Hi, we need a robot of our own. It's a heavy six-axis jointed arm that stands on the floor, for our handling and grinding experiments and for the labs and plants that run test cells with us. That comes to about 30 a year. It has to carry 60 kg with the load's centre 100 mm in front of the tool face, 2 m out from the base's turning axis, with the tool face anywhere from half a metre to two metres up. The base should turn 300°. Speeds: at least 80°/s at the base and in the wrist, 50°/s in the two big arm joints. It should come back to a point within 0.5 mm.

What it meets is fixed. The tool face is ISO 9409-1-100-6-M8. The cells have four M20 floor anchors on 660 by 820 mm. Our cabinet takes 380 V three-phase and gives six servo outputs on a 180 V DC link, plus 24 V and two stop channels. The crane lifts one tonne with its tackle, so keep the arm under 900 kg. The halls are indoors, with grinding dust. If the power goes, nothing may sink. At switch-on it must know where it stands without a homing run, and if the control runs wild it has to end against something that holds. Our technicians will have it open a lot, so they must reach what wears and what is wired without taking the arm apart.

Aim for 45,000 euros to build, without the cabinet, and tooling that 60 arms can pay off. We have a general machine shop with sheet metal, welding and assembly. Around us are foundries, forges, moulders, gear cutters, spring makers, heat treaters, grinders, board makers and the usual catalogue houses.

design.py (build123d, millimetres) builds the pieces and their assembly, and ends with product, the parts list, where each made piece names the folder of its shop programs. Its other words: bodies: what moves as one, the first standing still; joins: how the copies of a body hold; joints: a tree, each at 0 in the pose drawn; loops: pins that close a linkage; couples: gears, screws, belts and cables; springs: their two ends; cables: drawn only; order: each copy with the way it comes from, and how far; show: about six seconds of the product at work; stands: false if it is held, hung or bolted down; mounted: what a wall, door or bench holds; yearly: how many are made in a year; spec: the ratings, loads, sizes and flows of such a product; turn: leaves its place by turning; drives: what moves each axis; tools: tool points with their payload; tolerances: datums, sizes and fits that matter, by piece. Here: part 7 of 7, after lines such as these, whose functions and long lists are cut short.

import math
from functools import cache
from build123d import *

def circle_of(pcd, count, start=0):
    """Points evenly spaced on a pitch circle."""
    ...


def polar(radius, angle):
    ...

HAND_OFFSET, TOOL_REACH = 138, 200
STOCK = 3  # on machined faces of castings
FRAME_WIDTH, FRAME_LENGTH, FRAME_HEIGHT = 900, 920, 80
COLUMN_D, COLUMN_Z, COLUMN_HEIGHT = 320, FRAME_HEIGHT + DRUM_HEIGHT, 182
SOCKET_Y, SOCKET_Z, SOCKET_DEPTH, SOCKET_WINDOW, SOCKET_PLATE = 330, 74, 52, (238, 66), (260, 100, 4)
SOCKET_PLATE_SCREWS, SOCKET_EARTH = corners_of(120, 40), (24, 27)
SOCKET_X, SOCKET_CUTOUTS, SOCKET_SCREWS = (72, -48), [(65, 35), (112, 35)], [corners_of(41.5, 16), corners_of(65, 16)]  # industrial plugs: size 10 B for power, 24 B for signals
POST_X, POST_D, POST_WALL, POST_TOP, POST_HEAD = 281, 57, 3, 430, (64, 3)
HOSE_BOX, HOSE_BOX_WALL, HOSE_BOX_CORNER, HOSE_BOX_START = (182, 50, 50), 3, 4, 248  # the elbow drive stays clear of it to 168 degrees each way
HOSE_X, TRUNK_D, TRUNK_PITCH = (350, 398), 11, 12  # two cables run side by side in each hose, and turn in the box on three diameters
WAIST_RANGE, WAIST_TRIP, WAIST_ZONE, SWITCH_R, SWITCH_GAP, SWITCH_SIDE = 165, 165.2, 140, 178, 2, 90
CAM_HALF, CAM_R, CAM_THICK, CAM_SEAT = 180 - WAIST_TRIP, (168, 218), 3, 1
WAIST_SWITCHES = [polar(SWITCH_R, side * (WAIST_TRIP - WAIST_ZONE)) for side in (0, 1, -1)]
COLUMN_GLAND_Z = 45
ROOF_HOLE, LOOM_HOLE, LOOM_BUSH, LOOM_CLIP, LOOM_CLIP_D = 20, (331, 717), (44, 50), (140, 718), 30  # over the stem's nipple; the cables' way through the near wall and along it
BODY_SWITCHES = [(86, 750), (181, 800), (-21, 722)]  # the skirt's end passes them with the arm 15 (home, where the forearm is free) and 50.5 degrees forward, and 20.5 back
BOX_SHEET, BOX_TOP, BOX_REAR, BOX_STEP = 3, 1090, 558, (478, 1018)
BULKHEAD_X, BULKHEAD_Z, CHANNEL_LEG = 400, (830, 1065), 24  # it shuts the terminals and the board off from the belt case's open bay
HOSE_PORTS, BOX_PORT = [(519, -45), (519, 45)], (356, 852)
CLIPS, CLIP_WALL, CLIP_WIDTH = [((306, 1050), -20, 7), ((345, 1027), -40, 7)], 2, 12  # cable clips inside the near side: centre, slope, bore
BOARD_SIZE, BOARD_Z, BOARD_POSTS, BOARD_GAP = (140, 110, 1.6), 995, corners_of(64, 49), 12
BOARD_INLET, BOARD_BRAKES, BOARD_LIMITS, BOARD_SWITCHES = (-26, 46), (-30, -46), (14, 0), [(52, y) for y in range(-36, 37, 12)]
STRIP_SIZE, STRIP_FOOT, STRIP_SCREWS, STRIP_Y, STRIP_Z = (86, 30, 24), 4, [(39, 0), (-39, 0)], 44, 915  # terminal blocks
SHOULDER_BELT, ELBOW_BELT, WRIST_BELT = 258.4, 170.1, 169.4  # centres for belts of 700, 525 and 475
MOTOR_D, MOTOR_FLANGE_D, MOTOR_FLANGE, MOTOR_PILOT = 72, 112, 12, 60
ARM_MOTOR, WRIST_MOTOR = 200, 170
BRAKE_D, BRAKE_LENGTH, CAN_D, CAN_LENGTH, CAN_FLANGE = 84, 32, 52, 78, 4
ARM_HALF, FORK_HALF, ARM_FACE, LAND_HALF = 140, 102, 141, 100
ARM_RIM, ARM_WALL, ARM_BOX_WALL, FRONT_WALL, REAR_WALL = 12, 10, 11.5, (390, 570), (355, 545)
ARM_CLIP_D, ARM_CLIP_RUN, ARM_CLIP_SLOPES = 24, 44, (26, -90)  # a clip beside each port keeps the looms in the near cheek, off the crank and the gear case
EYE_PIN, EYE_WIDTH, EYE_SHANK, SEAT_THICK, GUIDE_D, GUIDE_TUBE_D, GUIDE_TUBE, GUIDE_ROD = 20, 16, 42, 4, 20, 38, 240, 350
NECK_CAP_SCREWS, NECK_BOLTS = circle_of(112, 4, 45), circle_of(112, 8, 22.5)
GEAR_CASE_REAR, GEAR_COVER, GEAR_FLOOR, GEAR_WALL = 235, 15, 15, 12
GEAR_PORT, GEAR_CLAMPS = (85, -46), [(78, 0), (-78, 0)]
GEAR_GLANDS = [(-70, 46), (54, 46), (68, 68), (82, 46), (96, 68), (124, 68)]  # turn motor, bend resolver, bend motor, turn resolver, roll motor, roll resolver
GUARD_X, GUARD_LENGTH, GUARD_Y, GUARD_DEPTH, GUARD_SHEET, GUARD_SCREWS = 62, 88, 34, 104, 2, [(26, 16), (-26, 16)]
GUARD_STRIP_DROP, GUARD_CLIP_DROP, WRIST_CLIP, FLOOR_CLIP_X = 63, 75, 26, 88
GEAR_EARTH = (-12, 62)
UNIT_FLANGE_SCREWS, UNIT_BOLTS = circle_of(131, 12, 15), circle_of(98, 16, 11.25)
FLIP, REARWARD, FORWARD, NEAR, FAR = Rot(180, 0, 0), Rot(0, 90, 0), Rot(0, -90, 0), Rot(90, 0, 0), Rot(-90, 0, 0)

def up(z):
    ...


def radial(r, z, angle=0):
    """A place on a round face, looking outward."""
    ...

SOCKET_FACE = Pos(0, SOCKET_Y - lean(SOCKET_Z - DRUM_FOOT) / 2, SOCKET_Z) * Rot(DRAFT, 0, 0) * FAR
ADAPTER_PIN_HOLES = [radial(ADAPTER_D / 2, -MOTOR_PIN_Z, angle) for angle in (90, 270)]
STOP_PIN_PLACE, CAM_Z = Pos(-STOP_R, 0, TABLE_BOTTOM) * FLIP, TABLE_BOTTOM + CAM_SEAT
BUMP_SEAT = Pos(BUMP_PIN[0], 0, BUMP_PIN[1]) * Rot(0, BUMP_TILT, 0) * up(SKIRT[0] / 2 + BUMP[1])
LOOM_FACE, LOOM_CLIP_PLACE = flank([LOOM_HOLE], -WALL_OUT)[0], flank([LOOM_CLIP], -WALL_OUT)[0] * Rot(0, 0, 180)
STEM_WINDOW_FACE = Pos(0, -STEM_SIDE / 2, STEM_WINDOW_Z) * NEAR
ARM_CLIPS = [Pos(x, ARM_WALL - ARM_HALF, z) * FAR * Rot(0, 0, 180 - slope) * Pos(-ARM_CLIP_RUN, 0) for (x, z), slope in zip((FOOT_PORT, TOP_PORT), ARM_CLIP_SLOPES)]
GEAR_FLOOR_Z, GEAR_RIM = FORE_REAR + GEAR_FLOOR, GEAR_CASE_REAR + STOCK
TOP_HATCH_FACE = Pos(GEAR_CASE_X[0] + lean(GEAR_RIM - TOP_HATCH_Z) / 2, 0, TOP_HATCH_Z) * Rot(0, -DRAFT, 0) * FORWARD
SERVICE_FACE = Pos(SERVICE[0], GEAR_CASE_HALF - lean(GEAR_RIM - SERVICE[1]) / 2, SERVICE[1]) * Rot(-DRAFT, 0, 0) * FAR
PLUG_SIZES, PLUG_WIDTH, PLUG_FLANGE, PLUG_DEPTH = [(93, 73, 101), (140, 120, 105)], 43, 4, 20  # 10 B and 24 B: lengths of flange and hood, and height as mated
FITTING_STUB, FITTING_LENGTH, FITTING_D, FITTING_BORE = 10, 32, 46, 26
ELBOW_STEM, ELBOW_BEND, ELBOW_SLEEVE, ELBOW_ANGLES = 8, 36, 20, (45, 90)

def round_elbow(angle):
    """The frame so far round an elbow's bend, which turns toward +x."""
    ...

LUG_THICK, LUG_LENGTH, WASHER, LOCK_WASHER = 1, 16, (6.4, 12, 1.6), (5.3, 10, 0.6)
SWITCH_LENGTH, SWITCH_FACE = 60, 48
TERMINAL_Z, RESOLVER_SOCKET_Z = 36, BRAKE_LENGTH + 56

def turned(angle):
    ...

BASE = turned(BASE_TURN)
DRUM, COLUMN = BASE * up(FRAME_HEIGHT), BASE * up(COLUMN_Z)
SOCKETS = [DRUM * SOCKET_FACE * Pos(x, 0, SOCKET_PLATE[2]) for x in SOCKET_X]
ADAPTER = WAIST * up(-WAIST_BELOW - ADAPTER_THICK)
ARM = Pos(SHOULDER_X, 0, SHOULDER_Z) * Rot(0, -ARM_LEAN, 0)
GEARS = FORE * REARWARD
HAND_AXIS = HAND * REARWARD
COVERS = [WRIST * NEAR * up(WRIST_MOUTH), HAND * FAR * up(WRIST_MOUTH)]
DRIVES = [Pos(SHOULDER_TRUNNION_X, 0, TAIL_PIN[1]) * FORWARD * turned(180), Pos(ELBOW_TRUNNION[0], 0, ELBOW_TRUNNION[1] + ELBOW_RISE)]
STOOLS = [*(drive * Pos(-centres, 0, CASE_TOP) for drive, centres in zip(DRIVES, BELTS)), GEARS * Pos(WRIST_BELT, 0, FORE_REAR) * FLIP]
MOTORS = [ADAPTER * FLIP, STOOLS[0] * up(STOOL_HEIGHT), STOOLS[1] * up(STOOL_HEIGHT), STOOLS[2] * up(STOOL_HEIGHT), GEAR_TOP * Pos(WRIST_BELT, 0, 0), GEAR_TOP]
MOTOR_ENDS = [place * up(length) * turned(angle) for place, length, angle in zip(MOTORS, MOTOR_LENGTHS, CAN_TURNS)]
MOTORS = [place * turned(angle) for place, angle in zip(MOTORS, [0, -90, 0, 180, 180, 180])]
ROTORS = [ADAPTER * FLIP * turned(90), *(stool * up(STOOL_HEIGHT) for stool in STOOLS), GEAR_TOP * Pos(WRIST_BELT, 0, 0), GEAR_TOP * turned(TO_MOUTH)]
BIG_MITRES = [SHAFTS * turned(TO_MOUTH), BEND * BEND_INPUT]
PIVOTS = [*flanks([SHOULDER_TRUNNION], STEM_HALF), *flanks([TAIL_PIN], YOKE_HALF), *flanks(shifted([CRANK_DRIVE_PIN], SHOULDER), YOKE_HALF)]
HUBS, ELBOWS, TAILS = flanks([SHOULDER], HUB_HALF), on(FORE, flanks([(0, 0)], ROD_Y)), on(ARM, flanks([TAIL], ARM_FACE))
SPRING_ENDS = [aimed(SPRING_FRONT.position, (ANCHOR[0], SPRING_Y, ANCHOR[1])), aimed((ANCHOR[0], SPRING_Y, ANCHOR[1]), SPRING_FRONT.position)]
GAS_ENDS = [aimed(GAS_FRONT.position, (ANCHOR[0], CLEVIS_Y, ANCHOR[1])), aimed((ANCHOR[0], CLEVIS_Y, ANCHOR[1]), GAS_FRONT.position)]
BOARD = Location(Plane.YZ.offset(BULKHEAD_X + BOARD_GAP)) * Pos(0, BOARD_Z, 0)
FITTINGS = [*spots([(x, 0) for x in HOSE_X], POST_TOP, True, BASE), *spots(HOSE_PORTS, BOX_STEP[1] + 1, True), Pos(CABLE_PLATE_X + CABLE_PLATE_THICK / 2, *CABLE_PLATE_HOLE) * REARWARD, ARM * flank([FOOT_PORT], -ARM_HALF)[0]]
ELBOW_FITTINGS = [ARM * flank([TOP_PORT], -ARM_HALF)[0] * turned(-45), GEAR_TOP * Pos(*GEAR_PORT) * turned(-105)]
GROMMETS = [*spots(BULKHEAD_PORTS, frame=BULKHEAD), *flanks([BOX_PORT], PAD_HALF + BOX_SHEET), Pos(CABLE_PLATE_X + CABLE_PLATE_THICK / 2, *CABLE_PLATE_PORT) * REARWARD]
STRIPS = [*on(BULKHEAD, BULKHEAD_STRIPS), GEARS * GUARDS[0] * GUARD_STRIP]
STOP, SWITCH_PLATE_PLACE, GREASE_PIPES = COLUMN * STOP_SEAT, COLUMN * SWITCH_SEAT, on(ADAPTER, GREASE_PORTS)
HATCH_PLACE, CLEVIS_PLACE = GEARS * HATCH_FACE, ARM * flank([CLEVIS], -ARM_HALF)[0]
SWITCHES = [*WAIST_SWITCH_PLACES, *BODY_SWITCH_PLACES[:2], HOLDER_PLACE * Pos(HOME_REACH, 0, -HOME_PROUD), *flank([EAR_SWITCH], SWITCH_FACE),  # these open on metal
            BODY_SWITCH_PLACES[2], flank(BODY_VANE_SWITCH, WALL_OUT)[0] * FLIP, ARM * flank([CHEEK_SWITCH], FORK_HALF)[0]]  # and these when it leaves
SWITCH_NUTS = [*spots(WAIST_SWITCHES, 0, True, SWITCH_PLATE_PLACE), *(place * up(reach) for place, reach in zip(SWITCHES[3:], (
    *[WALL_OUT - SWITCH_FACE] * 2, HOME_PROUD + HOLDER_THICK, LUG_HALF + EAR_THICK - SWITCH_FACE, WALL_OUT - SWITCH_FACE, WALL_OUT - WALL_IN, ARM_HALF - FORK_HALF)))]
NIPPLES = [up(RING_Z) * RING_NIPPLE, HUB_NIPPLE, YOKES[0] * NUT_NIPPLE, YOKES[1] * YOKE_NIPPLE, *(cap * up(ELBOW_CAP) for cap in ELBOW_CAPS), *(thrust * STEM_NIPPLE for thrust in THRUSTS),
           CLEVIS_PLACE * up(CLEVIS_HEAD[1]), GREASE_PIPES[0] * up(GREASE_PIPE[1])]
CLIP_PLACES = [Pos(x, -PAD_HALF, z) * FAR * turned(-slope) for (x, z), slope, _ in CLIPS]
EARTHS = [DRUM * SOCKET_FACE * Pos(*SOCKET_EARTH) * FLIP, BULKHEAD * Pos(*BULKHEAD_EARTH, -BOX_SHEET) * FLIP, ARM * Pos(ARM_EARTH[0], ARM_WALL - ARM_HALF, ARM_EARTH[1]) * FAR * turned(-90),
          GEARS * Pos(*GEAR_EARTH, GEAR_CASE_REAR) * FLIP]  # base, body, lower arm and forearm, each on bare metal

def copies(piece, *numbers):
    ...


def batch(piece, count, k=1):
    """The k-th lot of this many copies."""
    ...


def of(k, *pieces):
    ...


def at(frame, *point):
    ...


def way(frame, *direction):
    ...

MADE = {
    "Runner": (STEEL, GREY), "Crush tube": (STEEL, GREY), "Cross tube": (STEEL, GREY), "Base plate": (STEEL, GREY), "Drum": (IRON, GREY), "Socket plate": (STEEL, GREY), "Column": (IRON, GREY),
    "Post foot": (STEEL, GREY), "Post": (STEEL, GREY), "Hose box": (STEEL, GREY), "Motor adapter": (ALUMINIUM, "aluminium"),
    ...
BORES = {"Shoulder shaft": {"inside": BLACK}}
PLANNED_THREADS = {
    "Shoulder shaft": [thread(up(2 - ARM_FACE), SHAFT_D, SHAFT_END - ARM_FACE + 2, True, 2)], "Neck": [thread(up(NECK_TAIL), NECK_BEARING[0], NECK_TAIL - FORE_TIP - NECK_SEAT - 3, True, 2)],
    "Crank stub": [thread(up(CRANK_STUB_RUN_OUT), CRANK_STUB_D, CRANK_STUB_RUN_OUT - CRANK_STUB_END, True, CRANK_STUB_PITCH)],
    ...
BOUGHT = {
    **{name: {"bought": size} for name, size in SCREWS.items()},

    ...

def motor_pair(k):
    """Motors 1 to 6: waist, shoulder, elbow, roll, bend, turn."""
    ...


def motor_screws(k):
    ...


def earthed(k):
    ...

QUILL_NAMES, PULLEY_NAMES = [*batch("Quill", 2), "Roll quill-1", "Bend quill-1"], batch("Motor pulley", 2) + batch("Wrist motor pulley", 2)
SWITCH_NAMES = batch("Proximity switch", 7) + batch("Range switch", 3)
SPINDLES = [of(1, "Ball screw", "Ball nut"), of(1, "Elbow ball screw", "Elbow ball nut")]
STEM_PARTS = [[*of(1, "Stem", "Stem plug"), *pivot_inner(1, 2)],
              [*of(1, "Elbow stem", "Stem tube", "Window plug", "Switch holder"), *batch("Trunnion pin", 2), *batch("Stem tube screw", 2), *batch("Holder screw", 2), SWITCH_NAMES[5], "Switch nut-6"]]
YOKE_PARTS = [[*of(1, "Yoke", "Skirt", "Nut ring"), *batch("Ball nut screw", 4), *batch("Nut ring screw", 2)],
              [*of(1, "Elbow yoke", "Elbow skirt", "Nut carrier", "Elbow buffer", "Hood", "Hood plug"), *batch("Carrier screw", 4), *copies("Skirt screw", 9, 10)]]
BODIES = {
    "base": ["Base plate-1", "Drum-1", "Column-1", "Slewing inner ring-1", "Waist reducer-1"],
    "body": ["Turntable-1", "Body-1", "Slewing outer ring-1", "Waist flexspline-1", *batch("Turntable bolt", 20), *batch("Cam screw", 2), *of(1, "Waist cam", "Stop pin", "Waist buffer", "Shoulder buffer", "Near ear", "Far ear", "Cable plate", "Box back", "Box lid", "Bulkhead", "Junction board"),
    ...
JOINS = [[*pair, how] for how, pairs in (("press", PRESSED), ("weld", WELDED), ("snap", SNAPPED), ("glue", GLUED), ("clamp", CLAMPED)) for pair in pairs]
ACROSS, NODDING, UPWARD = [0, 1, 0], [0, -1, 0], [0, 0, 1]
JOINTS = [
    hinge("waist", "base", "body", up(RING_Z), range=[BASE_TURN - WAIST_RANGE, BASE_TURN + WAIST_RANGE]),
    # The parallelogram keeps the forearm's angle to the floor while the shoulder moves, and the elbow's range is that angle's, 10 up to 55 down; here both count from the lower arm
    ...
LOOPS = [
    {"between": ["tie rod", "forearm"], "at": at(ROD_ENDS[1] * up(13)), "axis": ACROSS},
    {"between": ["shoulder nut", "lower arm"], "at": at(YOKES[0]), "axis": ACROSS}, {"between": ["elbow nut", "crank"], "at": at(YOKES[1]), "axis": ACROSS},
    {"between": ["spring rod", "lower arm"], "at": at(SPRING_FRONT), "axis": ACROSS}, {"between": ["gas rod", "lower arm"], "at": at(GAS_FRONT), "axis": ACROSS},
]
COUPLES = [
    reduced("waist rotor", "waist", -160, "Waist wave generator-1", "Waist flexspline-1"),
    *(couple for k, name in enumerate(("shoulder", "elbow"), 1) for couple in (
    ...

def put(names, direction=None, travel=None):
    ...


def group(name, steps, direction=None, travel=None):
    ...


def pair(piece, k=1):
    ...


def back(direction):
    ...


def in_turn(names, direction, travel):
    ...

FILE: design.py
def motor_steps(k):
    out, side = way(MOTORS[k - 1]), way(ROTORS[k - 1], 1, 0, 0)
    return [put(motor_pair(k)), put(f"Brake key-{k}", side, 8), *in_turn([of(k, "Brake", "Brake disc"), f"Brake circlip-{k}", of(k, "Resolver", "Resolver rotor"), batch("Brake screw", 4, k)], out, 120)]


def quill_steps(k):
    """A motor with its quill, onto which the bearing is pressed first."""
    out = back(way(ROTORS[k]))
    return [*motor_steps(k + 1), *group(f"quill {k}", [put(QUILL_NAMES[k - 1]), put(pair("Shaft", k + 2), out, 80)], out, 40), put(f"Motor pin-{k + 1}", way(ROTORS[k], 1, 0, 0), 35)]


def pulley_steps(k):
    side = way(ROTORS[k], 1, 0, 0)
    return [put(f"Quill key-{k}", back(side), 8), put(PULLEY_NAMES[k - 1], back(way(ROTORS[k])), 45), put(f"Pulley set screw-{k}", side, 15)]


def stool_steps(k):
    """A motor on its stool, with quill and pulley."""
    out = way(STOOLS[k - 1])
    return [put(f"Stool-{k}"), *group(f"motor {k + 1}", quill_steps(k), out, 170), put(motor_screws(k + 1), out, 40), *pulley_steps(k)]


def nipple_step(k):
    return put(f"Grease nipple-{k}", way(NIPPLES[k - 1]), 15)


def pivot_steps(*numbers):
    return [put(names, way(PIVOTS[k - 1]), 80) for k in numbers for names in (f"Pivot spacer-{k}", pair("Pivot", k), *of(k, "Pivot circlip", "Pivot pin", "Pivot screw"))]


def sideways(piece, count, travel=60, first=1):
    """Equal lots from the near side and the far."""
    return [put(batch(piece, count, first + k), direction, travel) for k, direction in enumerate((NODDING, ACROSS))]


def belt_on(name):
    return {"put": [name], "in_place": "wound"}


def earth_steps(k):
    return in_turn(earthed(k), way(EARTHS[k - 1]), 20)


def drive_steps(k, title):
    out, side = way(DRIVES[k - 1]), way(DRIVES[k - 1], 1, 0, 0)
    on_nut = [put("Nut ring-1", back(out), 430), put(batch("Nut ring screw", 2), out, 30), nipple_step(3)] if k == 1 else [put("Elbow buffer-1", back(out), 430)]
    spindle = [put(SPINDLES[k - 1]), *on_nut, *in_turn([f"{title} end buffer-1", *of(k, "Screw stop", "Stop screw")], out, 50),
               *in_turn([f"Stem cap-{k}", f"Thrust seal-{2 * k - 1}", pair("Thrust", k), f"Thrust seal-{2 * k}", f"Pivot spacer-{k + 6}", f"Thrust nut-{k}"], back(out), 260)]
    return [put(STEM_PARTS[k - 1][0]), *group(f"spindle {k}", spindle, out, 240), put(batch("Stem cap screw", 4, k), out, 30), put(pair("Shaft", k), back(out), 50), put(f"{title} belt case-1", back(out), 50),
            put(batch("Stem bolt", 4, k), back(out), 60), put(f"Screw key-{k}", side, 8), *in_turn(of(k, "Screw pulley", "Pulley washer", "Pulley screw"), back(out), 50),
            *group(f"stool {k}", stool_steps(k), out, 50), *in_turn([batch("Stool washer", 4, k), batch("Stool screw", 4, k)], back(out), 60),
            belt_on(f"{title} belt-1"), *in_turn([f"{title} belt lid-1", batch("Belt lid screw", 5, k)], back(out), 20), put(f"Rating plate-{k}", NODDING, 10)]


def yoke_steps(k):
    out, side = way(DRIVES[k - 1]), way(DRIVES[k - 1], 0, -1, 0)
    yoke, skirt = YOKE_PARTS[k - 1][:2]
    skirted = [put(yoke), put(skirt, back(out), 40), put(batch("Skirt screw", 2, 2 * k - 1), side, 20), put(batch("Skirt screw", 2, 2 * k), back(side), 20)]
    return [*group(f"yoke {k}", skirted, out, 380), put(batch("Ball nut screw" if k == 1 else "Carrier screw", 4), out, 170)]


def cover_steps(k):
    out = way(COVERS[k - 1])
    fitted = [put(f"Wrist cover-{k}"), put(pair("Cross", k), back(out), 15), put(f"Cover O-ring-{k}", back(out), 45)]
    return [*group(f"cover {k}", fitted, out, 50), put(batch("Wrist cover screw", 6, k), out, 25)]


def neck_screw_steps(first, pattern, along):
    """Each goes along the neck until it is free, and then outward."""
    return [{"put": [f"Neck screw-{k}"], "path": [[28 * v for v in along], [30 * v for v in way(GEARS, x, y, 0)]]} for k, (x, y) in enumerate(pattern, first)]


def switch_steps(*numbers, travel=70):
    return [step for k in numbers for step in (put(SWITCH_NAMES[k - 1], way(SWITCHES[k - 1]), travel), put(f"Switch nut-{k}", way(SWITCH_NUTS[k - 1]), 50))]


DOWNWARD, AHEAD, BEHIND = back(UPWARD), [-1, 0, 0], [1, 0, 0]
REAR, FRONT, OUTWARD, HAND_OUT = way(GEARS), back(way(GEARS)), way(BASE, 1, 0, 0), way(HAND_AXIS)
BRACKET_STEPS = [
    *group("bracket", [put("Trunnion fork-1"), put("Near ear-1", NODDING, 20), put("Far ear-1", ACROSS, 20), *sideways("Trunnion bush", 1, 20)], AHEAD, 90), *sideways("Ear dowel", 2),
    put("Cable plate-1", NODDING, 30), put(batch("Near ear bolt", 3), NODDING, 60), put(batch("Far ear bolt", 3), ACROSS, 60),
]
BASE_STEPS = [
    *group("frame", [put("Base plate-1"), put(batch("Cross tube", 2), DOWNWARD, 70), put("Runner-1", OUTWARD, 50), put("Runner-2", back(OUTWARD), 50),
                     put(batch("Crush tube", 2), way(BASE, 0, 1, 0), 80), put(batch("Crush tube", 2, 2), way(BASE, 0, -1, 0), 80)]),
    *group("pedestal", [put("Drum-1"), put("Column-1", UPWARD, 20), put(batch("Column bolt", 12), DOWNWARD, 70)], UPWARD, 20), put(batch("Drum bolt", 8), DOWNWARD, 70), put(batch("Floor anchor", 4), UPWARD, 110),
    *group("post", [put("Post-1"), put("Post foot-1", DOWNWARD, 20), *in_turn(of(1, "Post head", "Hose box"), UPWARD, 20), put("Post bush-2", DOWNWARD, 230), put("Post bush-1", DOWNWARD, 20)], UPWARD, 20), put(batch("Post screw", 2), UPWARD, 30),
    put("Fitting nut-1", OUTWARD, 110), put("Fitting nut-2", OUTWARD, 60), put(batch("Conduit fitting", 2), DOWNWARD, 20),
    put("Hose box plug-1", back(OUTWARD), 20), put("Hose box plug-2", OUTWARD, 20),
    *group("socket plate", [put("Socket plate-1"), put("Earth bolt-1", way(SOCKETS[0]), 20), *in_turn(of(1, "Earth lug", "Earth washer", "Earth nut"), way(EARTHS[0]), 20)], way(SOCKETS[0]), 70),
    *in_turn([batch("Socket plate screw", 4), of(1, "Base plug", "Base signal plug"), batch("Plug screw", 8)], way(SOCKETS[0]), 70),
    *in_turn([batch("Stop dowel", 2), "Stop block-1"], OUTWARD, 30), put(batch("Stop bolt", 4), OUTWARD, 110),
    *in_turn(["Switch plate-1", batch("Switch plate bolt", 2)], way(SWITCH_PLATE_PLACE, 1, 0, 0), 70),
    *group("waist drive", [put(of(1, "Waist reducer", "Waist flexspline", "Waist wave generator")), *group("adapter", [put("Motor adapter-1"), *in_turn(of(1, "Waist seal", "Adapter O-ring"), UPWARD, 15)], DOWNWARD, 40),
                           put(batch("Adapter screw", 6), DOWNWARD, 40), *group("motor 1", motor_steps(1), DOWNWARD, 40), put(motor_screws(1), DOWNWARD, 40), put("Motor pin-1", way(ROTORS[0], 1, 0, 0), 100),
                           *(put(f"Adapter plug-{k}", way(ADAPTER * hole), 15) for k, hole in enumerate(ADAPTER_PIN_HOLES, 1))], UPWARD, 430),
    *(put(f"Grease pipe-{k}", way(pipe), 100) for k, pipe in enumerate(GREASE_PIPES, 1)), nipple_step(10), put("Relief valve-1", way(GREASE_PIPES[1]), 15),
    *in_turn([batch("Waist reducer bolt", 12), of(1, "Slewing inner ring", "Slewing outer ring"), batch("Ring inner bolt", 12)], UPWARD, 60), nipple_step(1),
    *group("turntable", [put("Turntable-1"), *in_turn(of(1, "Stop pin", "Waist buffer"), DOWNWARD, 90), put(batch("Body dowel", 2), UPWARD, 30), *BRACKET_STEPS], UPWARD, 70),
    *in_turn([batch("Turntable bolt", 20), "Body-1", batch("Body bolt", 8)], UPWARD, 70),
    *in_turn(["Waist cam-1", batch("Cam screw", 2)], DOWNWARD, 30), *switch_steps(1, 2, 3), put("Gland-7", way(SWITCH_PLATE_PLACE, 1, 0, 0), 20),
]
TUBE_STEPS = [put("Stem tube-1"), put("Window plug-1", NODDING, 15), *in_turn(["Switch holder-1", batch("Holder screw", 2)], AHEAD, 20), *switch_steps(6)]
CRANK_STEPS = [
    put("Crank bridge-1"), put("Near crank-1", NODDING, 20), put("Far crank-1", ACROSS, 20), put("Crank stub-1", NODDING, 50), put("Crank stub nut-1", ACROSS, 20),
    *in_turn(of(1, "Buffer pin", "Pin buffer"), ACROSS, 40),
    *(step for k in (1, 2) for step in (*in_turn([pair("Crank", k), f"Crank circlip-{k}", f"Shoulder spacer-{2 * k}"], way(HUBS[k - 1]), 30), put(f"Shoulder spacer-{2 * k - 1}", back(way(HUBS[k - 1])), 15))),
]
ARM_STEPS = [
    put("Conduit fitting-5", BEHIND, 12), put("Fitting nut-5", AHEAD, 15), put("Grommet-6", AHEAD, 15), put(pair("Shoulder", 1), NODDING, 30), put("Shoulder sleeve-1", ACROSS, 140), put(pair("Shoulder", 2), ACROSS, 30),
    *sideways("Shoulder seal", 1, 10), nipple_step(2), put("Shoulder buffer-1", back(way(BUMP_SEAT)), 25), *in_turn([batch("Beam cover", 2), batch("Beam cover screw", 4)], NODDING, 15), *switch_steps(9, travel=20), put("Anchor pin-1", NODDING, 50),
    *in_turn(of(1, "Loom bush", "Loom clip", "Loom clip screw"), NODDING, 30), put("Roof plug-1", UPWARD, 15),
    *group("shoulder drive", [*drive_steps(1, "Shoulder"), put("Stem plug-1", way(DRIVES[0] * STEM_WINDOW_FACE), 15), nipple_step(7)], BEHIND, 700), *pivot_steps(1, 2), *yoke_steps(1),
    *group("elbow drive", drive_steps(2, "Elbow"), AHEAD, 200), *sideways("Trunnion pin", 1, 40), put("Nut carrier-1", UPWARD, 170),
    *group("stem tube", TUBE_STEPS, UPWARD, 500), put(batch("Stem tube screw", 2), AHEAD, 15), nipple_step(8),
    *yoke_steps(2), nipple_step(4), put("Hood-1", UPWARD, 40), *sideways("Skirt screw", 1, 20, 9), put("Hood plug-1", UPWARD, 20), *switch_steps(4, 5, 7, 8),
    *group("lower arm", [put("Lower arm-1"), *({"put": [name], "path": [[0, 50, 0], [200 * v for v in way(ARM, -1, 0, 0)]]} for name in earthed(3) + batch("Arm loom clip", 2) + batch("Arm clip screw", 2))], UPWARD, 450),
    {"group": "crank", "steps": CRANK_STEPS}, {"put": ["@crank"], "path": [[80 * v for v in AHEAD], [120 * v for v in UPWARD], [420 * v for v in AHEAD]]},  # its bridge passes over the hood, and its stub's nut round the yoke's boss
    put("Shoulder shaft-1", NODDING, 320), put("Shoulder nut-1", ACROSS, 30), *pivot_steps(3, 4, 5, 6), put("Crank plug-1", NODDING, 15), *switch_steps(10),
    put("Spring cap-1", NODDING, 20), put("Tail cap-1", ACROSS, 20), *sideways("Tail cap screw", 3),
    *in_turn(["Hand hole cover-1", batch("Hand hole screw", 2), "Conduit fitting-6", "Conduit bend-1"], NODDING, 20),
]
NECK_STEPS = [put("Neck-1"), *group("neck cap", [put("Neck cap-1"), put("Neck seal-1", FRONT, 15)], REAR, 130),
              *in_turn([pair("Neck", 1), "Neck inner spacer-1", "Neck outer spacer-1", pair("Neck", 2), "Neck nut-1"], REAR, 120)]
ROLL_STEPS = [*group("roll tube", [put("Roll tube-1"), put("Roll flange-1", REAR, 20)]), put("Roll key-1", way(GEARS, 1, 0, 0), 15),
              *group("roll reducer", [put(of(1, "Roll wave generator", "Roll flexspline", "Roll output")), put(pair("Tube"), REAR, 15)], REAR, 15),
              put(batch("Roll flange screw", len(UNIT_BOLTS)), FRONT, 35), put("Roll pulley-1", REAR, 50), put("Hub set screw-1", way(GEARS, 1, 0, 0), 15), put(pair("Steady"), FRONT, 15)]
WRIST_STEPS = [  # on the bench, with both long shafts
    put("Wrist housing-1"),
    *group("hand", [put("Hand housing-1"), put(of(1, "Bend flexspline", "Bend reducer", "Bend wave generator"), NODDING, 15), put(batch("Reducer flange screw", 12, 2), NODDING, 45), put("Big mitre gear-2", NODDING, 25),
                    put("Hub set screw-4", way(BIG_MITRES[1], 1, 0, 0), 15)], ACROSS, 60),
    put(batch("Bend reducer screw", len(UNIT_BOLTS)), NODDING, 130),
    *({"put": [name], "path": [[ahead * v for v in FRONT], [0, -130, 0]]} for name, ahead in (("Mitre spacer-1", 30), ("Big mitre gear-1", 0.5))),  # held through the open cover as the tube comes in
    *group("bend shaft", [put("Bend tube-1"), *in_turn(["Tube circlip-1", pair("Pinion", 1), "Shaft bush-1"], FRONT, 60)], REAR, 100), put("Pinion circlip-1", REAR, 1420), put("Hub set screw-3", NODDING, 70),
    *group("turn shaft", [put("Turn shaft-1"), put("Steady sleeve-1", FRONT, 525), put("Steady sleeve-2", REAR, 525)], REAR, 1490), put("Shaft bush-2", REAR, 30),
    {"put": ["Small mitre gear-1"], "path": [[18 * v for v in FRONT], [0, -130, 0]]}, put("Gear set screw-1", NODDING, 70),
    *group("hand shaft", [put("Hand shaft-1"), *in_turn([pair("Pinion", 3), "Small mitre gear-4"], back(HAND_OUT), 70), put("Gear set screw-2", way(HAND_AXIS, 1, 0, 0), 15), put(pair("Pinion", 2), HAND_OUT, 60)], HAND_OUT, 135),
    *in_turn(["Pinion circlip-2", of(1, "Turn reducer", "Turn flexspline", "Turn wave generator"), batch("Turn reducer screw", 8), "Tool flange dowel-1", "Tool flange-1", batch("Tool flange screw", 6)], HAND_OUT, 70),
    *group("cross shaft", [put("Cross shaft-1"), put("Small mitre gear-2", NODDING, 30)], NODDING, 250), put("Small mitre gear-3", ACROSS, 70), *cover_steps(1), *cover_steps(2),
]
FOREARM_STEPS = [
    put("Forearm-1"), put("Rod stub-1", NODDING, 60), *group("neck", NECK_STEPS, FRONT, 120), *neck_screw_steps(1, NECK_CAP_SCREWS, FRONT),
    *group("gear case", [put("Gear case-1"), *in_turn([batch("Gear case dowel", 2), "Blanking screw-1"], FRONT, 15), *in_turn([batch("Gear cover dowel", 2), "Wrist loom clip-2", "Floor clip screw-1"], REAR, 15)], REAR, 20), put(batch("Gear case bolt", 4), REAR, 180),
    *group("roll drive", ROLL_STEPS, REAR, 1080), put(batch("Reducer flange screw", 12), REAR, 170), put(batch("Roll set screw", 2), way(GEARS, 1, 0, 0), 30),
    *group("stool 3", stool_steps(3), FRONT, 100), *in_turn([batch("Stool washer", 4, 3), batch("Roll stool screw", 4)], REAR, 180), belt_on("Wrist belt-1"),
    *group("wrist", WRIST_STEPS, FRONT, 1430), *neck_screw_steps(5, NECK_BOLTS, REAR), put("Bend pulley-1", REAR, 80), put("Hub set screw-2", ACROSS, 90),
    *group("gear cover", [put("Gear cover-1"), *in_turn([batch("Belt guard", 2), batch("Guard screw", 4)], FRONT, 30), *in_turn(["Wrist loom clip-1", "Clip screw-3"], NODDING, 20),
                          *in_turn(["Terminal block-2", batch("Terminal screw", 2, 3)], ACROSS, 30), *earth_steps(4), put("Bend cup-1", FRONT, 30),
                          *group("motor 5", quill_steps(4), REAR, 90), put(motor_screws(5), REAR, 50), *pulley_steps(4)], REAR, 130),
    *in_turn([batch("Gear cover screw", 10), batch("Gland", 6), "Conduit elbow-1"], REAR, 40),
    belt_on("Wrist belt-2"),  # it hangs on the motor's pulley as the cover goes on, and is slipped over the tube's through the service hatch, where the cables are plugged too
    *group("turn motor", [*motor_steps(6), put("Coupling-1", FRONT, 35), put("Coupling screw-2", ACROSS, 25)], REAR, 60), put(motor_screws(6), REAR, 40), put("Coupling screw-1", ACROSS, 110),
    *in_turn(["Hatch-1", batch("Hatch screw", 4)], way(HATCH_PLACE), 20), *in_turn(["Service hatch-1", copies("Hatch screw", *range(5, 11))], way(GEARS * SERVICE_FACE), 20),
    *in_turn(["Top hatch-1", copies("Hatch screw", *range(11, 15))], way(GEARS * TOP_HATCH_FACE), 20),
]
SPRING_OUT = way(SPRING_ENDS[0])
SPRING_STEPS = [  # the last eye is screwed on in a press
    put("Guide tube-1"), *in_turn(of(2, "Spring seat", "Spring eye"), SPRING_OUT, 30), put("Guide rod-1", back(SPRING_OUT), 200), put("Guide pin-1", ACROSS, 35),
    *in_turn(of(1, "Balance spring", "Spring seat", "Spring eye"), back(SPRING_OUT), 460),
]
GAS_STEPS = [put(of(1, "Gas spring tube", "Gas spring rod")), put("Clevis bush-1", NODDING, 20), *in_turn(of(1, "Gas spring nut", "Gas spring eye"), back(way(GAS_ENDS[1])), 80)]
LAST_STEPS = [
    *group("forearm", FOREARM_STEPS, way(ARM), 400),
    *(put(names, way(ELBOWS[k - 1]), 100) for k in (1, 2) for names in (*of(k, "Elbow spacer", "Elbow seal"), pair("Elbow", k), *of(k, "Elbow stub", "Stub screw", "Elbow cap"), batch("Elbow cap screw", 6, k))),
    nipple_step(5), nipple_step(6),
    *group("tie rod", [put("Rod tube-1"), put("Rod eye-1", back(way(ARM)), 30), put("Rod eye-2", way(ARM), 30)], NODDING, 60),
    *in_turn([pair("Rod", 1), pair("Rod", 2), copies("Pivot circlip", 7, 8), batch("Rod stub cap", 2), *of(1, "Crank stub screw", "Rod stub screw", "Rod foot plug", "Rod head plug")], NODDING, 90),
    {"group": "gas spring", "steps": GAS_STEPS}, {"put": ["@gas spring"], "turn": {"at": at(GAS_ENDS[1]), "axis": ACROSS, "angle": 40}, "from": NODDING, "travel": 100},
    *group("rear box", [put("Box back-1"), *sideways("Box side", 1, 20), *in_turn([batch("Cable clip", 2), batch("Clip screw", 2)], ACROSS, 20)], BEHIND, 200),
    *sideways("Box screw", 3, 20), put(copies("Conduit fitting", 3, 4), DOWNWARD, 15), put(copies("Fitting nut", 3, 4), UPWARD, 80),
    *group("bulkhead", [put("Bulkhead-1"), *in_turn([batch("Standoff", 4), batch("Grommet", 3)], AHEAD, 20), *earth_steps(2), put("Earth nut-2", AHEAD, 20),
                        *in_turn([of(1, "Power block", "Terminal block"), batch("Terminal screw", 4), "Junction board-1", batch("Board screw", 4)], BEHIND, 30)], UPWARD, 280),
    *sideways("Box lid screw", 2, 15), *sideways("Grommet", 1, 15, 4), *group("box lid", [put("Box lid-1"), put("Bulkhead seal-1", DOWNWARD, 30)], UPWARD, 40), *sideways("Box lid screw", 2, 15, 3),
    *in_turn(of(1, "Clevis pin", "Clevis screw", "Anchor sleeve", "Spring stud"), NODDING, 90), nipple_step(9), *in_turn(["Rear cover-1", batch("Rear cover screw", 4)], BEHIND, 30),
    *group("spring", SPRING_STEPS, NODDING, 40), *in_turn(of(1, "Stud washer", "Stud screw", "Anchor cap", "Anchor screw"), NODDING, 80),
]


# Cables

def cable(d, finish, *stations):
    """Through stations (body, place); a place that is a frame sets the direction, and a point takes it from its neighbours."""
    points = [place.position if isinstance(place, Location) else Vector(place) for _, place in stations]
    through = []
    for k, (body, place) in enumerate(stations):
        heading = sum(((points[i + 1] - points[i]).normalized() for i in (k - 1, k) if 0 <= i < len(points) - 1), Vector()).normalized()
        through.append([body, [round(v, 2) for v in points[k]], way(place) if isinstance(place, Location) else [round(v, 4) for v in heading]])
    return {"d": d, "finish": finish, "through": through}


def along(body, *places, frame=Location()):
    return [(body, frame * place if isinstance(place, Location) else at(frame, *place)) for place in places]


def bends(radii, *corners):
    """Frames along straight runs from corner to corner, which arcs join: of one radius, or of one for each corner."""
    points, radii = [Vector(corner) for corner in corners], radii if isinstance(radii, tuple) else [radii] * len(corners)
    marks = [(points[0], points[1] - points[0])]
    for radius, before, corner, after in zip(radii, points, points[1:], points[2:]):
        inward, outward = (corner - before).normalized(), (after - corner).normalized()
        half = math.radians(inward.get_angle(outward)) / 2
        run, rise = radius * math.tan(half), radius / math.cos(half) - radius
        middle = [(corner + (outward - inward).normalized() * rise, inward + outward)] if half > math.pi / 8 else []
        marks += [(corner - inward * run, inward), *middle, (corner + outward * run, outward)]
    marks.append((points[-1], points[-1] - points[-2]))
    return [Location(Plane(point, z_dir=heading)) for k, (point, heading) in enumerate(marks) if k == 0 or (point - marks[k - 1][0]).length > 3 or k == len(marks) - 1]


def turned_back(stations):
    return [(body, place * FLIP if isinstance(place, Location) else place) for body, place in stations[::-1]]


def beside(stations, x, y, z):
    """The way of a cable that lies beside another in a bundle."""
    return [(body, Pos(x, y, z) * place if isinstance(place, Location) else Vector(place) + Vector(x, y, z)) for body, place in stations]


def stranded(stations, k, spread=7, side=(1, 2, 3)):
    """The way of the k-th of the cables that share a conduit or bundle, one on each side of its middle."""
    middle, side, result = cable(0, "", *stations)["through"], Vector(side), []
    for body, point, heading in middle:
        side = (side - Vector(heading) * side.dot(Vector(heading))).normalized()
        offset = side.rotate(Axis((0, 0, 0), heading), 180 * k + 90 * (k // 2)) * spread
        result.append((body, Location(Plane(Vector(point) + offset, z_dir=heading))))
    return result


def terminal(k):
    return MOTORS[k - 1] * radial(MOTOR_D / 2 + 16, TERMINAL_Z, -90) * FLIP


def socket(k):
    return MOTOR_ENDS[k - 1] * radial(CAN_D / 2 + 22, RESOLVER_SOCKET_Z, 180) * FLIP


def pole(k, x, side):
    """Where a cable leaves the k-th block: from one of its long sides, or from its top if side is 0."""
    _, width, height = STRIP_SIZE
    return STRIPS[k - 1] * (Pos(7 * x + 3.5, side * width / 2, height / 2) * (FAR if side > 0 else NEAR) if side else Pos(7 * x + 3.5, 0, height))


def port(k, y=0, z=0):
    """Out of the terminal room through the bulkhead's k-th grommet, so far off its middle."""
    centre = GROMMETS[k - 1].position + Vector(BOX_SHEET / 2, y, z)
    return [("body", Pos(centre) * Rot(0, -115, 0))]


def header(point):
    return BOARD * Pos(*point, BOARD_SIZE[2]) * FLIP


def through(place, length):
    """In at a fitting's, gland's or grommet's back, and out at its mouth."""
    return [place * up(-12), place * up(length)]


def lug(k):
    return EARTHS[k - 1] * Pos(LUG_LENGTH, 0, 2) * REARWARD


def brake_link(k):
    length = ARM_MOTOR if k <= 3 else WRIST_MOTOR
    return cable(4, BLACK_CABLE, *along(STATOR_BODIES[k - 1], Pos(10, -MOTOR_D / 2 - 8, TERMINAL_Z + 18), (10, -MOTOR_D / 2 - 4, length - 40), Pos(10, -MOTOR_D / 2 - 2, length), frame=MOTORS[k - 1]))


WHITE_CABLE, BLACK_CABLE, GREY_CABLE, EARTH_CABLE, HOSE = "#e4e4de plastic", "black rubber", "#a4a5a2 plastic", "#8fb52a plastic", "#a9aaa6 plastic"
STATOR_BODIES = ["base", "shoulder drive", "elbow drive", "forearm", "forearm", "forearm"]
PLUG_BACKS = [place * up(-PLUG_DEPTH) * FLIP for place in SOCKETS]
MOUTHS = [place * up(FITTING_LENGTH) for place in FITTINGS]
ELBOW_WAYS = [[place * up(-FITTING_STUB), *(place * round_elbow(angle * t) for t in (0, 0.5, 1)), place * round_elbow(angle) * up(ELBOW_SLEEVE)] for place, angle in zip(ELBOW_FITTINGS, ELBOW_ANGLES)]
SWITCH_BACKS = [place * up(SWITCH_LENGTH) for place in SWITCHES]

# Both hoses hang with slack for the waist's whole range
POWER_HOSE = [*along("base", MOUTHS[0], (346, -100, 248), (420, -170, 132), (560, -150, 53), (719, 0, 86)), *along("body", (568, -30, 693), MOUTHS[2] * FLIP)]
SIGNAL_HOSE = [*along("base", MOUTHS[1], (376, -45, 260), (395, -85, 145), (498, -50, 66), (643, 130, 113)), *along("body", (582, 130, 664), MOUTHS[3] * FLIP)]
FOOT_LOOP = bends((62, 120, 120), at(MOUTHS[4]), at(MOUTHS[4] * up(66)), (-128, -380, 578), at(MOUTHS[5] * up(205)), at(MOUTHS[5]))
FOOT_CONDUIT = [*along("body", *FOOT_LOOP[:6]), *along("lower arm", *FOOT_LOOP[8:])]
# The conduit over the elbow is 700 long and bows outward, so that it bends no tighter than 125 at any angle between the arms
TOP_MOUTHS = [frames[-1] for frames in ELBOW_WAYS]
TOP_LOOP = bends(125, at(TOP_MOUTHS[0]), at(TOP_MOUTHS[0] * up(32)), (-403, -407, 1595), (-191, -356, 1691), at(TOP_MOUTHS[1] * up(86)), at(TOP_MOUTHS[1]))
TOP_CONDUIT = [*along("lower arm", *TOP_LOOP[:3]), *along("forearm", *TOP_LOOP[4:])]
TRUNK_BEND = 3 * TRUNK_D + 0.5


def trunk_way(k, side):
    """From the k-th plug through the drum, the post, the hose box and a hose to a terminal block. The power's pair of cables turns inside the signals'."""
    outward, y, pair = 2 * k - 1, side * TRUNK_PITCH / 2, TRUNK_PITCH / 2
    plug, rise, top, drop = SOCKET_X[k] + y, POST_X - outward * pair, POST_TOP + HOSE_BOX[2] - HOSE_BOX_WALL - pair - (1 - k) * TRUNK_PITCH, max(HOSE_X[k], POST_X + pair + 2 * TRUNK_BEND)
    low, (x, middle), block = FRAME_HEIGHT + SOCKET_Z, HOSE_PORTS[k], outward * 72 + y
    base = bends(TRUNK_BEND, (plug, SOCKET_Y - 16, low), (plug, 200 + y, low), (rise, y, low - outward * pair), (rise, y, top), (drop, y, top), (drop, y, POST_TOP - 8))
    box = bends(TRUNK_BEND, (x, middle + y, BOX_STEP[1]), (x, middle + y, 1068), (452, block, 1068), (452, block, STRIP_Z + 14), (BULKHEAD_X + BOX_SHEET + STRIP_SIZE[2], block, STRIP_Z))
    return [*along("base", *base, frame=BASE), *beside((POWER_HOSE, SIGNAL_HOSE)[k][1:], 0, y, 0), *along("body", *box)]


LOOM_D, LOOM_BEND, LOOM_Y = 11, 36, ARM_WALL - ARM_HALF + CLIP_WALL + ARM_CLIP_D / 2
PORT_BEND, PORT_OFFSET = 3 * LOOM_D + 0.5, 3  # the looms begin their turn in the arm's fittings, off the middle
CLIP_WAYS = [place * up(d / 2 + CLIP_WALL) * FORWARD for place, (_, _, d) in zip(CLIP_PLACES, CLIPS)]
FOOT_WAY = along("body", (372, -22, 812), (372, -6, 765), (354, -22, 724), LOOM_FACE * Pos(3, 0, -8) * Rot(0, -15, 0), (300, -96, 712), (215, -95, 710),  # from the rear box out through the near wall, and along it
                 LOOM_CLIP_PLACE * up(LOOM_CLIP_D / 2 + CLIP_WALL) * REARWARD, (80, -102, 717), (25, -140, 704), (-35, -168, 684), (-120, -170, 678))
PORT_X, CLIP_HEIGHT = ARM_CLIP_RUN + PORT_OFFSET, CLIP_WALL + ARM_CLIP_D / 2
PORT_WAYS = [along("lower arm", *bends(PORT_BEND, (PORT_X, 0, -PORT_BEND), (PORT_X, 0, CLIP_HEIGHT), (-CLIP_WIDTH / 2, 0, CLIP_HEIGHT))[1:], frame=ARM * clip) for clip in ARM_CLIPS]
ARM_WAY = [*along("body", (-235, -186, 668), (-275, -188, 630), FITTINGS[4] * up(-FITTING_STUB)), *FOOT_CONDUIT[:6]]  # through the cable plate
CHEEK_WAYS = [  # into the near cheek and past the hub; up the cheek and out of it. The looms lie side by side along its wall
    [*FOOT_CONDUIT[6:], *PORT_WAYS[0], *along("lower arm", *bends(LOOM_BEND, at(ARM_CLIPS[0], 0, 0, CLIP_HEIGHT), (63, LOOM_Y, -43), (63, LOOM_Y, 40), (20, LOOM_Y, 150))[1:], frame=ARM)],
    [*along("lower arm", (0, LOOM_Y, 450), frame=ARM), *turned_back(PORT_WAYS[1]), *along("lower arm", *ELBOW_WAYS[0][2:-1], frame=Pos(Vector(way(ARM)) * PORT_OFFSET)), TOP_CONDUIT[2]],
]

UNDER_BELTS, BLOCK_Y, BLOCK_Z = GEAR_FLOOR_Z + STOCK + CLIP_WALL + WRIST_CLIP / 2, GUARD_Y + STRIP_SIZE[2] / 2, GEAR_CASE_REAR - GUARD_STRIP_DROP
NEAR_LOOM_Y = -GUARD_Y - CLIP_WALL - WRIST_CLIP / 2
TOP_WAY = [  # over the elbow, and in the gear case down one guard, under the belts and up the other
    *TOP_CONDUIT[3:], *turned_back(along("forearm", *ELBOW_WAYS[1][:-1])),
    *along("forearm", *bends(LOOM_BEND, (GEAR_PORT[0], NEAR_LOOM_Y, 190), (FLOOR_CLIP_X, NEAR_LOOM_Y, UNDER_BELTS), (FLOOR_CLIP_X, BLOCK_Y, UNDER_BELTS), (FLOOR_CLIP_X, BLOCK_Y, BLOCK_Z - STRIP_SIZE[1] / 2)), frame=GEARS),
]
PLATE_WAY = along("body", (-178, -157, 650), GROMMETS[5] * up(8) * FLIP, GROMMETS[5] * up(-15) * FLIP)
FAR_WAY = along("body", (330, 128, 820), GROMMETS[4] * up(8) * FLIP, GROMMETS[4] * up(-8) * FLIP)


def switch_way(k, *way_there):
    """From the back of a switch on the far side to its plug on the board."""
    y, z = polar(6, 60 * k)
    return [*way_there, *beside(FAR_WAY, y, 0, z), *turned_back(port(3, y, z)), *along("body", (436, 50 + y, 895 + z), (446, 52 + y, BOARD_Z + BOARD_SWITCHES[k][1] - 22), header(BOARD_SWITCHES[k]))]


def top_way(k, spread):
    return turned_back(stranded(turned_back(TOP_WAY), k, spread, way(GEARS, 1, 0, 0)) + stranded(turned_back(CHEEK_WAYS[1]), k, spread, way(ARM, 1, 0, 0)))


def gland_way(k, d, finish, x, end, rise, *outside, sweeps=()):
    """From the upper side of the gear case's block at x, behind the guard, through the k-th gland and so far up, and round corners to a motor or resolver: on three diameters, or on wider sweeps."""
    gland, top = GEAR_GLANDS[k - 1], BLOCK_Z + STRIP_SIZE[1] / 2
    jog = 3 * d if math.dist(gland, (x, BLOCK_Y)) > 5 * d else 1.85 * d
    inside = [(x, BLOCK_Y, top + jog), (*gland, GEAR_CASE_REAR - jog)] if gland != (x, BLOCK_Y) else []
    radii = (*[3 * d] * len(inside), *sweeps, *[3 * d] * (len(outside) + 1))
    return cable(d, finish, *along("forearm", *bends(radii, (x, BLOCK_Y, top), *inside, (*gland, rise), *outside, at(GEARS.inverse() * end)), frame=GEARS))


# Rails, all from the cabinet through the two base plugs:
#   three phases for each motor from its own fused servo amplifier on a 180 V DC link, by the power trunk, the power block, the gear case's block and each motor's own cable: 13 A to each arm motor and 6.5 A to each wrist motor;
#     the amplifiers limit the peaks to 32 A at the waist, 24 A at shoulder and elbow and 8 A in the wrist, which is what the reducers and the belts bear;
#   24 V DC, 4 A, by the signal trunk and the rear terminal block to the junction board: it feeds seven switches and five brakes of 0.5 A, each by two cores in its motor's cable;
#     the brakes' supply passes two force-guided relays in series, one for each stop channel; behind them every brake has a force-guided relay and a release line of its own, so that the cabinet's buttons
#     free one axis at a time, and a 33 V Zener diode, so that it closes at once; one line reads all seven relays back, and a welded contact bars the next start;
#   7 V, 2 kHz for the twin resolvers, which give each axis its place at power-up; eight screened cores from each go back by the terminal blocks and the signal trunk;
#   protective earth, a core in the power trunk and in each motor's cable, with a lead to a screw of its own on base, body, lower arm and forearm.
# The power plug has three modules: each takes an arm motor on its 40 A contacts and a wrist motor on three of its 10 A ones; two more take the waist's brake, and the frame the earth.
# The signal plug has a contact for each core of the signal trunk and of the waist's resolver and switches, and for each resolver's screen.
# Each trunk is a pair of cables. Ways taken: 27 of the power block's 30, 59 of the rear terminal block's 60, and 43 of the 60 in the gear case.
# The waist's motor, brake, resolver and three switches hang on the plugs directly, and the cabinet passes that brake's supply through both stop channels. The waist has a switch for over-travel, and two for
# its end zones, by which its resolver is checked too; shoulder and elbow each have a home switch and one for over-travel at each end, and one more watches the angle between the arms.
# The cabinet's two-channel stop relay, which the over-travel switches open, cuts the amplifiers, both stop lines and the release lines.
CABLES = [
    cable(36, HOSE, *POWER_HOSE), cable(36, HOSE, *SIGNAL_HOSE), cable(40, HOSE, *FOOT_CONDUIT), cable(40, HOSE, *TOP_CONDUIT),
    *(cable(TRUNK_D, BLACK_CABLE, *trunk_way(k, side)) for k in (0, 1) for side in (1, -1)),
    cable(10, WHITE_CABLE, *along("base", PLUG_BACKS[0] * Pos(-18, 0, 0)), *along("base", (40, 190, 175), (15, 95, 290), (0, 88, 385), frame=BASE), *along("base", terminal(1))),
    cable(7, BLACK_CABLE, *along("base", PLUG_BACKS[1] * Pos(-16, 8, 0)), *along("base", (-80, 190, 165), (-125, 60, 190), frame=BASE), *along("base", socket(1))),
    *(cable(4, BLACK_CABLE, *along("base", *bends(14, (x, y, CAM_Z - CAM_THICK - SWITCH_GAP - SWITCH_LENGTH), (x, y, 455), (228, dy, 455), (228, dy, COLUMN_Z + COLUMN_GLAND_Z + dz), (92, dy, COLUMN_Z + COLUMN_GLAND_Z + dz),
                                                  (92, dy, 250), (230, 64 - 6 * k, FRAME_HEIGHT + SOCKET_Z + 10), (SOCKET_Y - 16, 64 - 6 * k, FRAME_HEIGHT + SOCKET_Z + 10)), frame=BASE * turned(SWITCH_SIDE)))
      for k, ((x, y), (dy, dz)) in enumerate(zip(WAIST_SWITCHES, circle_of(5, 3, 90)))),
    # Rear box
    cable(6, GREY_CABLE, *along("body", pole(2, -4, 0), (448, 5, 950), (452, -20, 1010), header(BOARD_INLET))),
    cable(5, GREY_CABLE, *along("body", pole(2, -2, 0), (448, 26, 940), (444, 18, 975), header(BOARD_LIMITS))),
    cable(6, GREY_CABLE, *along("body", pole(1, 1, 0), (447, -32, 932), header(BOARD_BRAKES))),
    # Shoulder
    cable(10, WHITE_CABLE, *along("body", pole(1, -3, -1)), *port(1, -6, -3), *along("body", *through(GROMMETS[3], 6), (318, -120, 868), (290, -115, 930), (288, -115, 1050), (242, -100, 1112)),
          *along("shoulder drive", (185, -40, 1110), terminal(2))),
    cable(7, BLACK_CABLE, *along("body", pole(2, -4, -1)), *port(2, 5, 5), *along("body", (380, -22, 862), (382, -70, 925), (374, -83, 985), CLIP_WAYS[1], CLIP_WAYS[0], (262, -78, 1074), (223, -55, 1112)),
          *along("shoulder drive", (150, -20, 1171), (50, 0, 1186), (-45, 0, 1145), socket(2))),
    *(cable(4, BLACK_CABLE, *switch_way(k, *along("body", SWITCH_BACKS[n], (x + 45, 150, z + 4)))) for k, (n, (x, z)) in enumerate(zip((3, 4, 7), BODY_SWITCHES))),
    cable(4, BLACK_CABLE, *switch_way(3, *along("body", SWITCH_BACKS[8], (-113, -8, 912), (-95, 0, 942), (-20, 50, 925), (40, 82, 908), (130, 105, 880)))),
    cable(4, BLACK_CABLE, *switch_way(4, *along("lower arm", SWITCH_BACKS[9]), *along("lower arm", (-80, 200, 880)), *along("body", (20, 215, 830), (160, 170, 850)))),
    # Elbow; its cables hang outside the circle that the hose box fills
    cable(10, WHITE_CABLE, *along("body", pole(1, -1, -1)), *port(1, 6, -3), *stranded(FOOT_WAY, 2, 10), *stranded(PLATE_WAY, 0, 6), *along("body", (-310, -160, 605), (-390, -160, 545)),
          *along("elbow drive", (-435, -150, 425), (-500, -140, 363), (-595, -130, 422), (-618, -115, 515), terminal(3))),
    cable(7, GREY_CABLE, *along("body", pole(2, -3, -1)), *port(2, 5, -5), *stranded(FOOT_WAY, 3, 8), *stranded(PLATE_WAY, 1, 7), *along("body", (-305, -150, 585), (-390, -145, 525)),
          *along("elbow drive", (-432, -130, 420), (-490, -100, 300), (-600, -80, 329), (-703, -50, 448), (-726, -20, 646), (-682, 0, 790), socket(3))),
    cable(5, WHITE_CABLE, *along("elbow drive", *bends(15, at(SWITCH_BACKS[5]), at(SWITCH_BACKS[5] * up(16)), at(SWITCH_BACKS[5] * up(16), 0, 165, 0)), (-428, -70, 492), (-380, -98, 484)),
          *along("body", (-330, -122, 522), (-298, -135, 580)), *turned_back(stranded(PLATE_WAY, 2, 9)), *turned_back(stranded(FOOT_WAY, 0.25, 12)),
          *turned_back(port(2, -3, 8)), *along("body", (436, 15, 895), (446, 45, 1005), header(BOARD_SWITCHES[6]))),
    cable(5, WHITE_CABLE, *switch_way(5, *along("body", SWITCH_BACKS[6], (-320, 150, 580), (-220, 165, 662), (0, 180, 676), (220, 135, 704)))),
    # Wrist: two looms to the gear case, and from there a cable to each motor and resolver
    *(cable(LOOM_D, GREY_CABLE, *along("body", pole(k + 1, -2 - 3 * k, -1)), *port(k + 1, -6 * k, 6 - 9 * k), *stranded(FOOT_WAY + ARM_WAY, k, 6),
            *stranded(CHEEK_WAYS[0], k, 6, way(ARM * ARM_CLIPS[0], 0, -1, 0)), *top_way(k, 6)) for k in (0, 1)),
    gland_way(1, 8, WHITE_CABLE, 38, terminal(6), 312, (-35, 105, 335), (0, 105, 286)),
    gland_way(2, 7, BLACK_CABLE, 54, socket(5), 330, (36, 46, 440), (88, 0, 508), sweeps=(200, 95, 38)),
    gland_way(3, 8, BLACK_CABLE, 68, terminal(5), 345, (WRIST_BELT, 105, 345), (WRIST_BELT, 105, 286)),
    gland_way(4, 7, BLACK_CABLE, 82, socket(6), 345, (122, -12, 445), (82, 0, 508), sweeps=(100, 62, 45)),
    gland_way(5, 8, BLACK_CABLE, 89, terminal(4), 390, (236, 72, 420), (268, 62, 255), (268, 62, 150), (268, -82, -36), (WRIST_BELT, -82, -36)),
    gland_way(6, 7, BLACK_CABLE, 96, socket(4), 385, (230, 62, 408), (268, 52, 255), (262, 52, -20), (250, 0, -258)),
    *(brake_link(k) for k in range(1, 7)),
    # Earth leads of base, body, lower arm and forearm
    cable(3, EARTH_CABLE, *along("base", lug(1)), *along("base", (34, 27, -22), (28, 14, -44), Pos(20, 0, -16), frame=DRUM * SOCKET_FACE * Pos(SOCKET_EARTH[0], 0))),
    cable(3, EARTH_CABLE, *along("body", lug(2), pole(1, 2, -1) * FLIP)),
    cable(3, EARTH_CABLE, *along("lower arm", lug(3)), *top_way(3, 7)),
    cable(3, EARTH_CABLE, *along("forearm", *bends(10, at(GEARS.inverse() * lug(4)), (30, GEAR_EARTH[1], GEAR_CASE_REAR - 2), (30, 72, BLOCK_Z), (30, GUARD_Y + STRIP_SIZE[2], BLOCK_Z)), frame=GEARS)),
]

product = {
    "name": "Six-axis jointed-arm industrial robot, 60 kg",
    "yearly": 30,
    "pieces": {**{name: {"folder": name.lower().replace(" ", "_"), "material": material, "finish": finish, **BORES.get(name, {}), **({"threads": PLANNED_THREADS[name]} if name in PLANNED_THREADS else {})}
                  for name, (material, finish) in MADE.items()}, **BOUGHT},
    "bodies": BODIES,
    "joins": JOINS,
    "joints": JOINTS,
    "loops": LOOPS,
    "couples": COUPLES,
    "springs": [{"copy": "Balance spring-1", "from": ["spring rod", at(SPRING_ENDS[0], 0, 0, EYE_SHANK + SEAT_THICK)], "to": ["spring tube", at(SPRING_ENDS[1], 0, 0, EYE_SHANK + SEAT_THICK)]}],
    "drives": [
        {"joint": "waist", "by": motor_pair(1), "rated": 600, "peak": 1500, "speed": 85, "brake": True},
        # The screws push 8.5 kN rated and 15.5 kN at peak; their torques are those at the full lever, which falls to half at the shoulder's forward end, where the balancers carry most
        {"joint": "shoulder", "by": motor_pair(2), "rated": 1450, "peak": 2700, "speed": 60, "brake": True},
        {"joint": "elbow", "by": motor_pair(3), "rated": 1650, "peak": 3100, "speed": 60, "brake": True, "with": "shoulder"},
        # The wrist's figures are within its reducers' limits for mean torque and repeated peaks: 281 and 433 N m for size 32, 140 and 204 for size 25
        {"joint": "roll", "by": motor_pair(4), "rated": 240, "peak": 430, "speed": 90, "brake": True},
        {"joint": "bend", "by": motor_pair(5), "rated": 240, "peak": 430, "speed": 90, "brake": True, "with": "roll"},
        {"joint": "turn", "by": motor_pair(6), "rated": 120, "peak": 200, "speed": 150, "brake": True, "with": "roll"},  # and with bend
    ],
    "tools": [{"on": "Tool flange-1", "at": at(HAND_AXIS, 0, 0, TOOL_REACH), "payload_kg": 60}],
    "cables": CABLES,
    "order": BASE_STEPS + ARM_STEPS + LAST_STEPS,
    "show": [
        {"move": {"bend": 159, "elbow": -12, "shoulder": -14}, "seconds": 1.5},
        {"move": {"waist": 40, "shoulder": 18, "elbow": 6, "bend": 135}, "seconds": 1.3},
        {"move": {"turn": 90}, "seconds": 0.6},
        {"move": {"waist": -50, "shoulder": -20, "elbow": -4, "roll": 90, "bend": 200}, "seconds": 1.5},
        {"move": {"waist": 0, "shoulder": 0, "elbow": 0, "roll": 0, "bend": 0, "turn": 0}, "seconds": 1.8},
    ],
    "tolerances": {"together": [["Turntable", "Body"], ["Gear case", "Gear cover"]]},  # their dowels' holes are reamed with the two bolted together, through the body's foot and the cover
    "stands": False,
    "mounted": [*batch("Runner", 2), *batch("Floor anchor", 4)],
    "spec": {"grams": 750000, "volts": 180, "mates": [["Tool flange-1", "PCD 100"]]},  # the mass, with the base frame, is an estimate
}
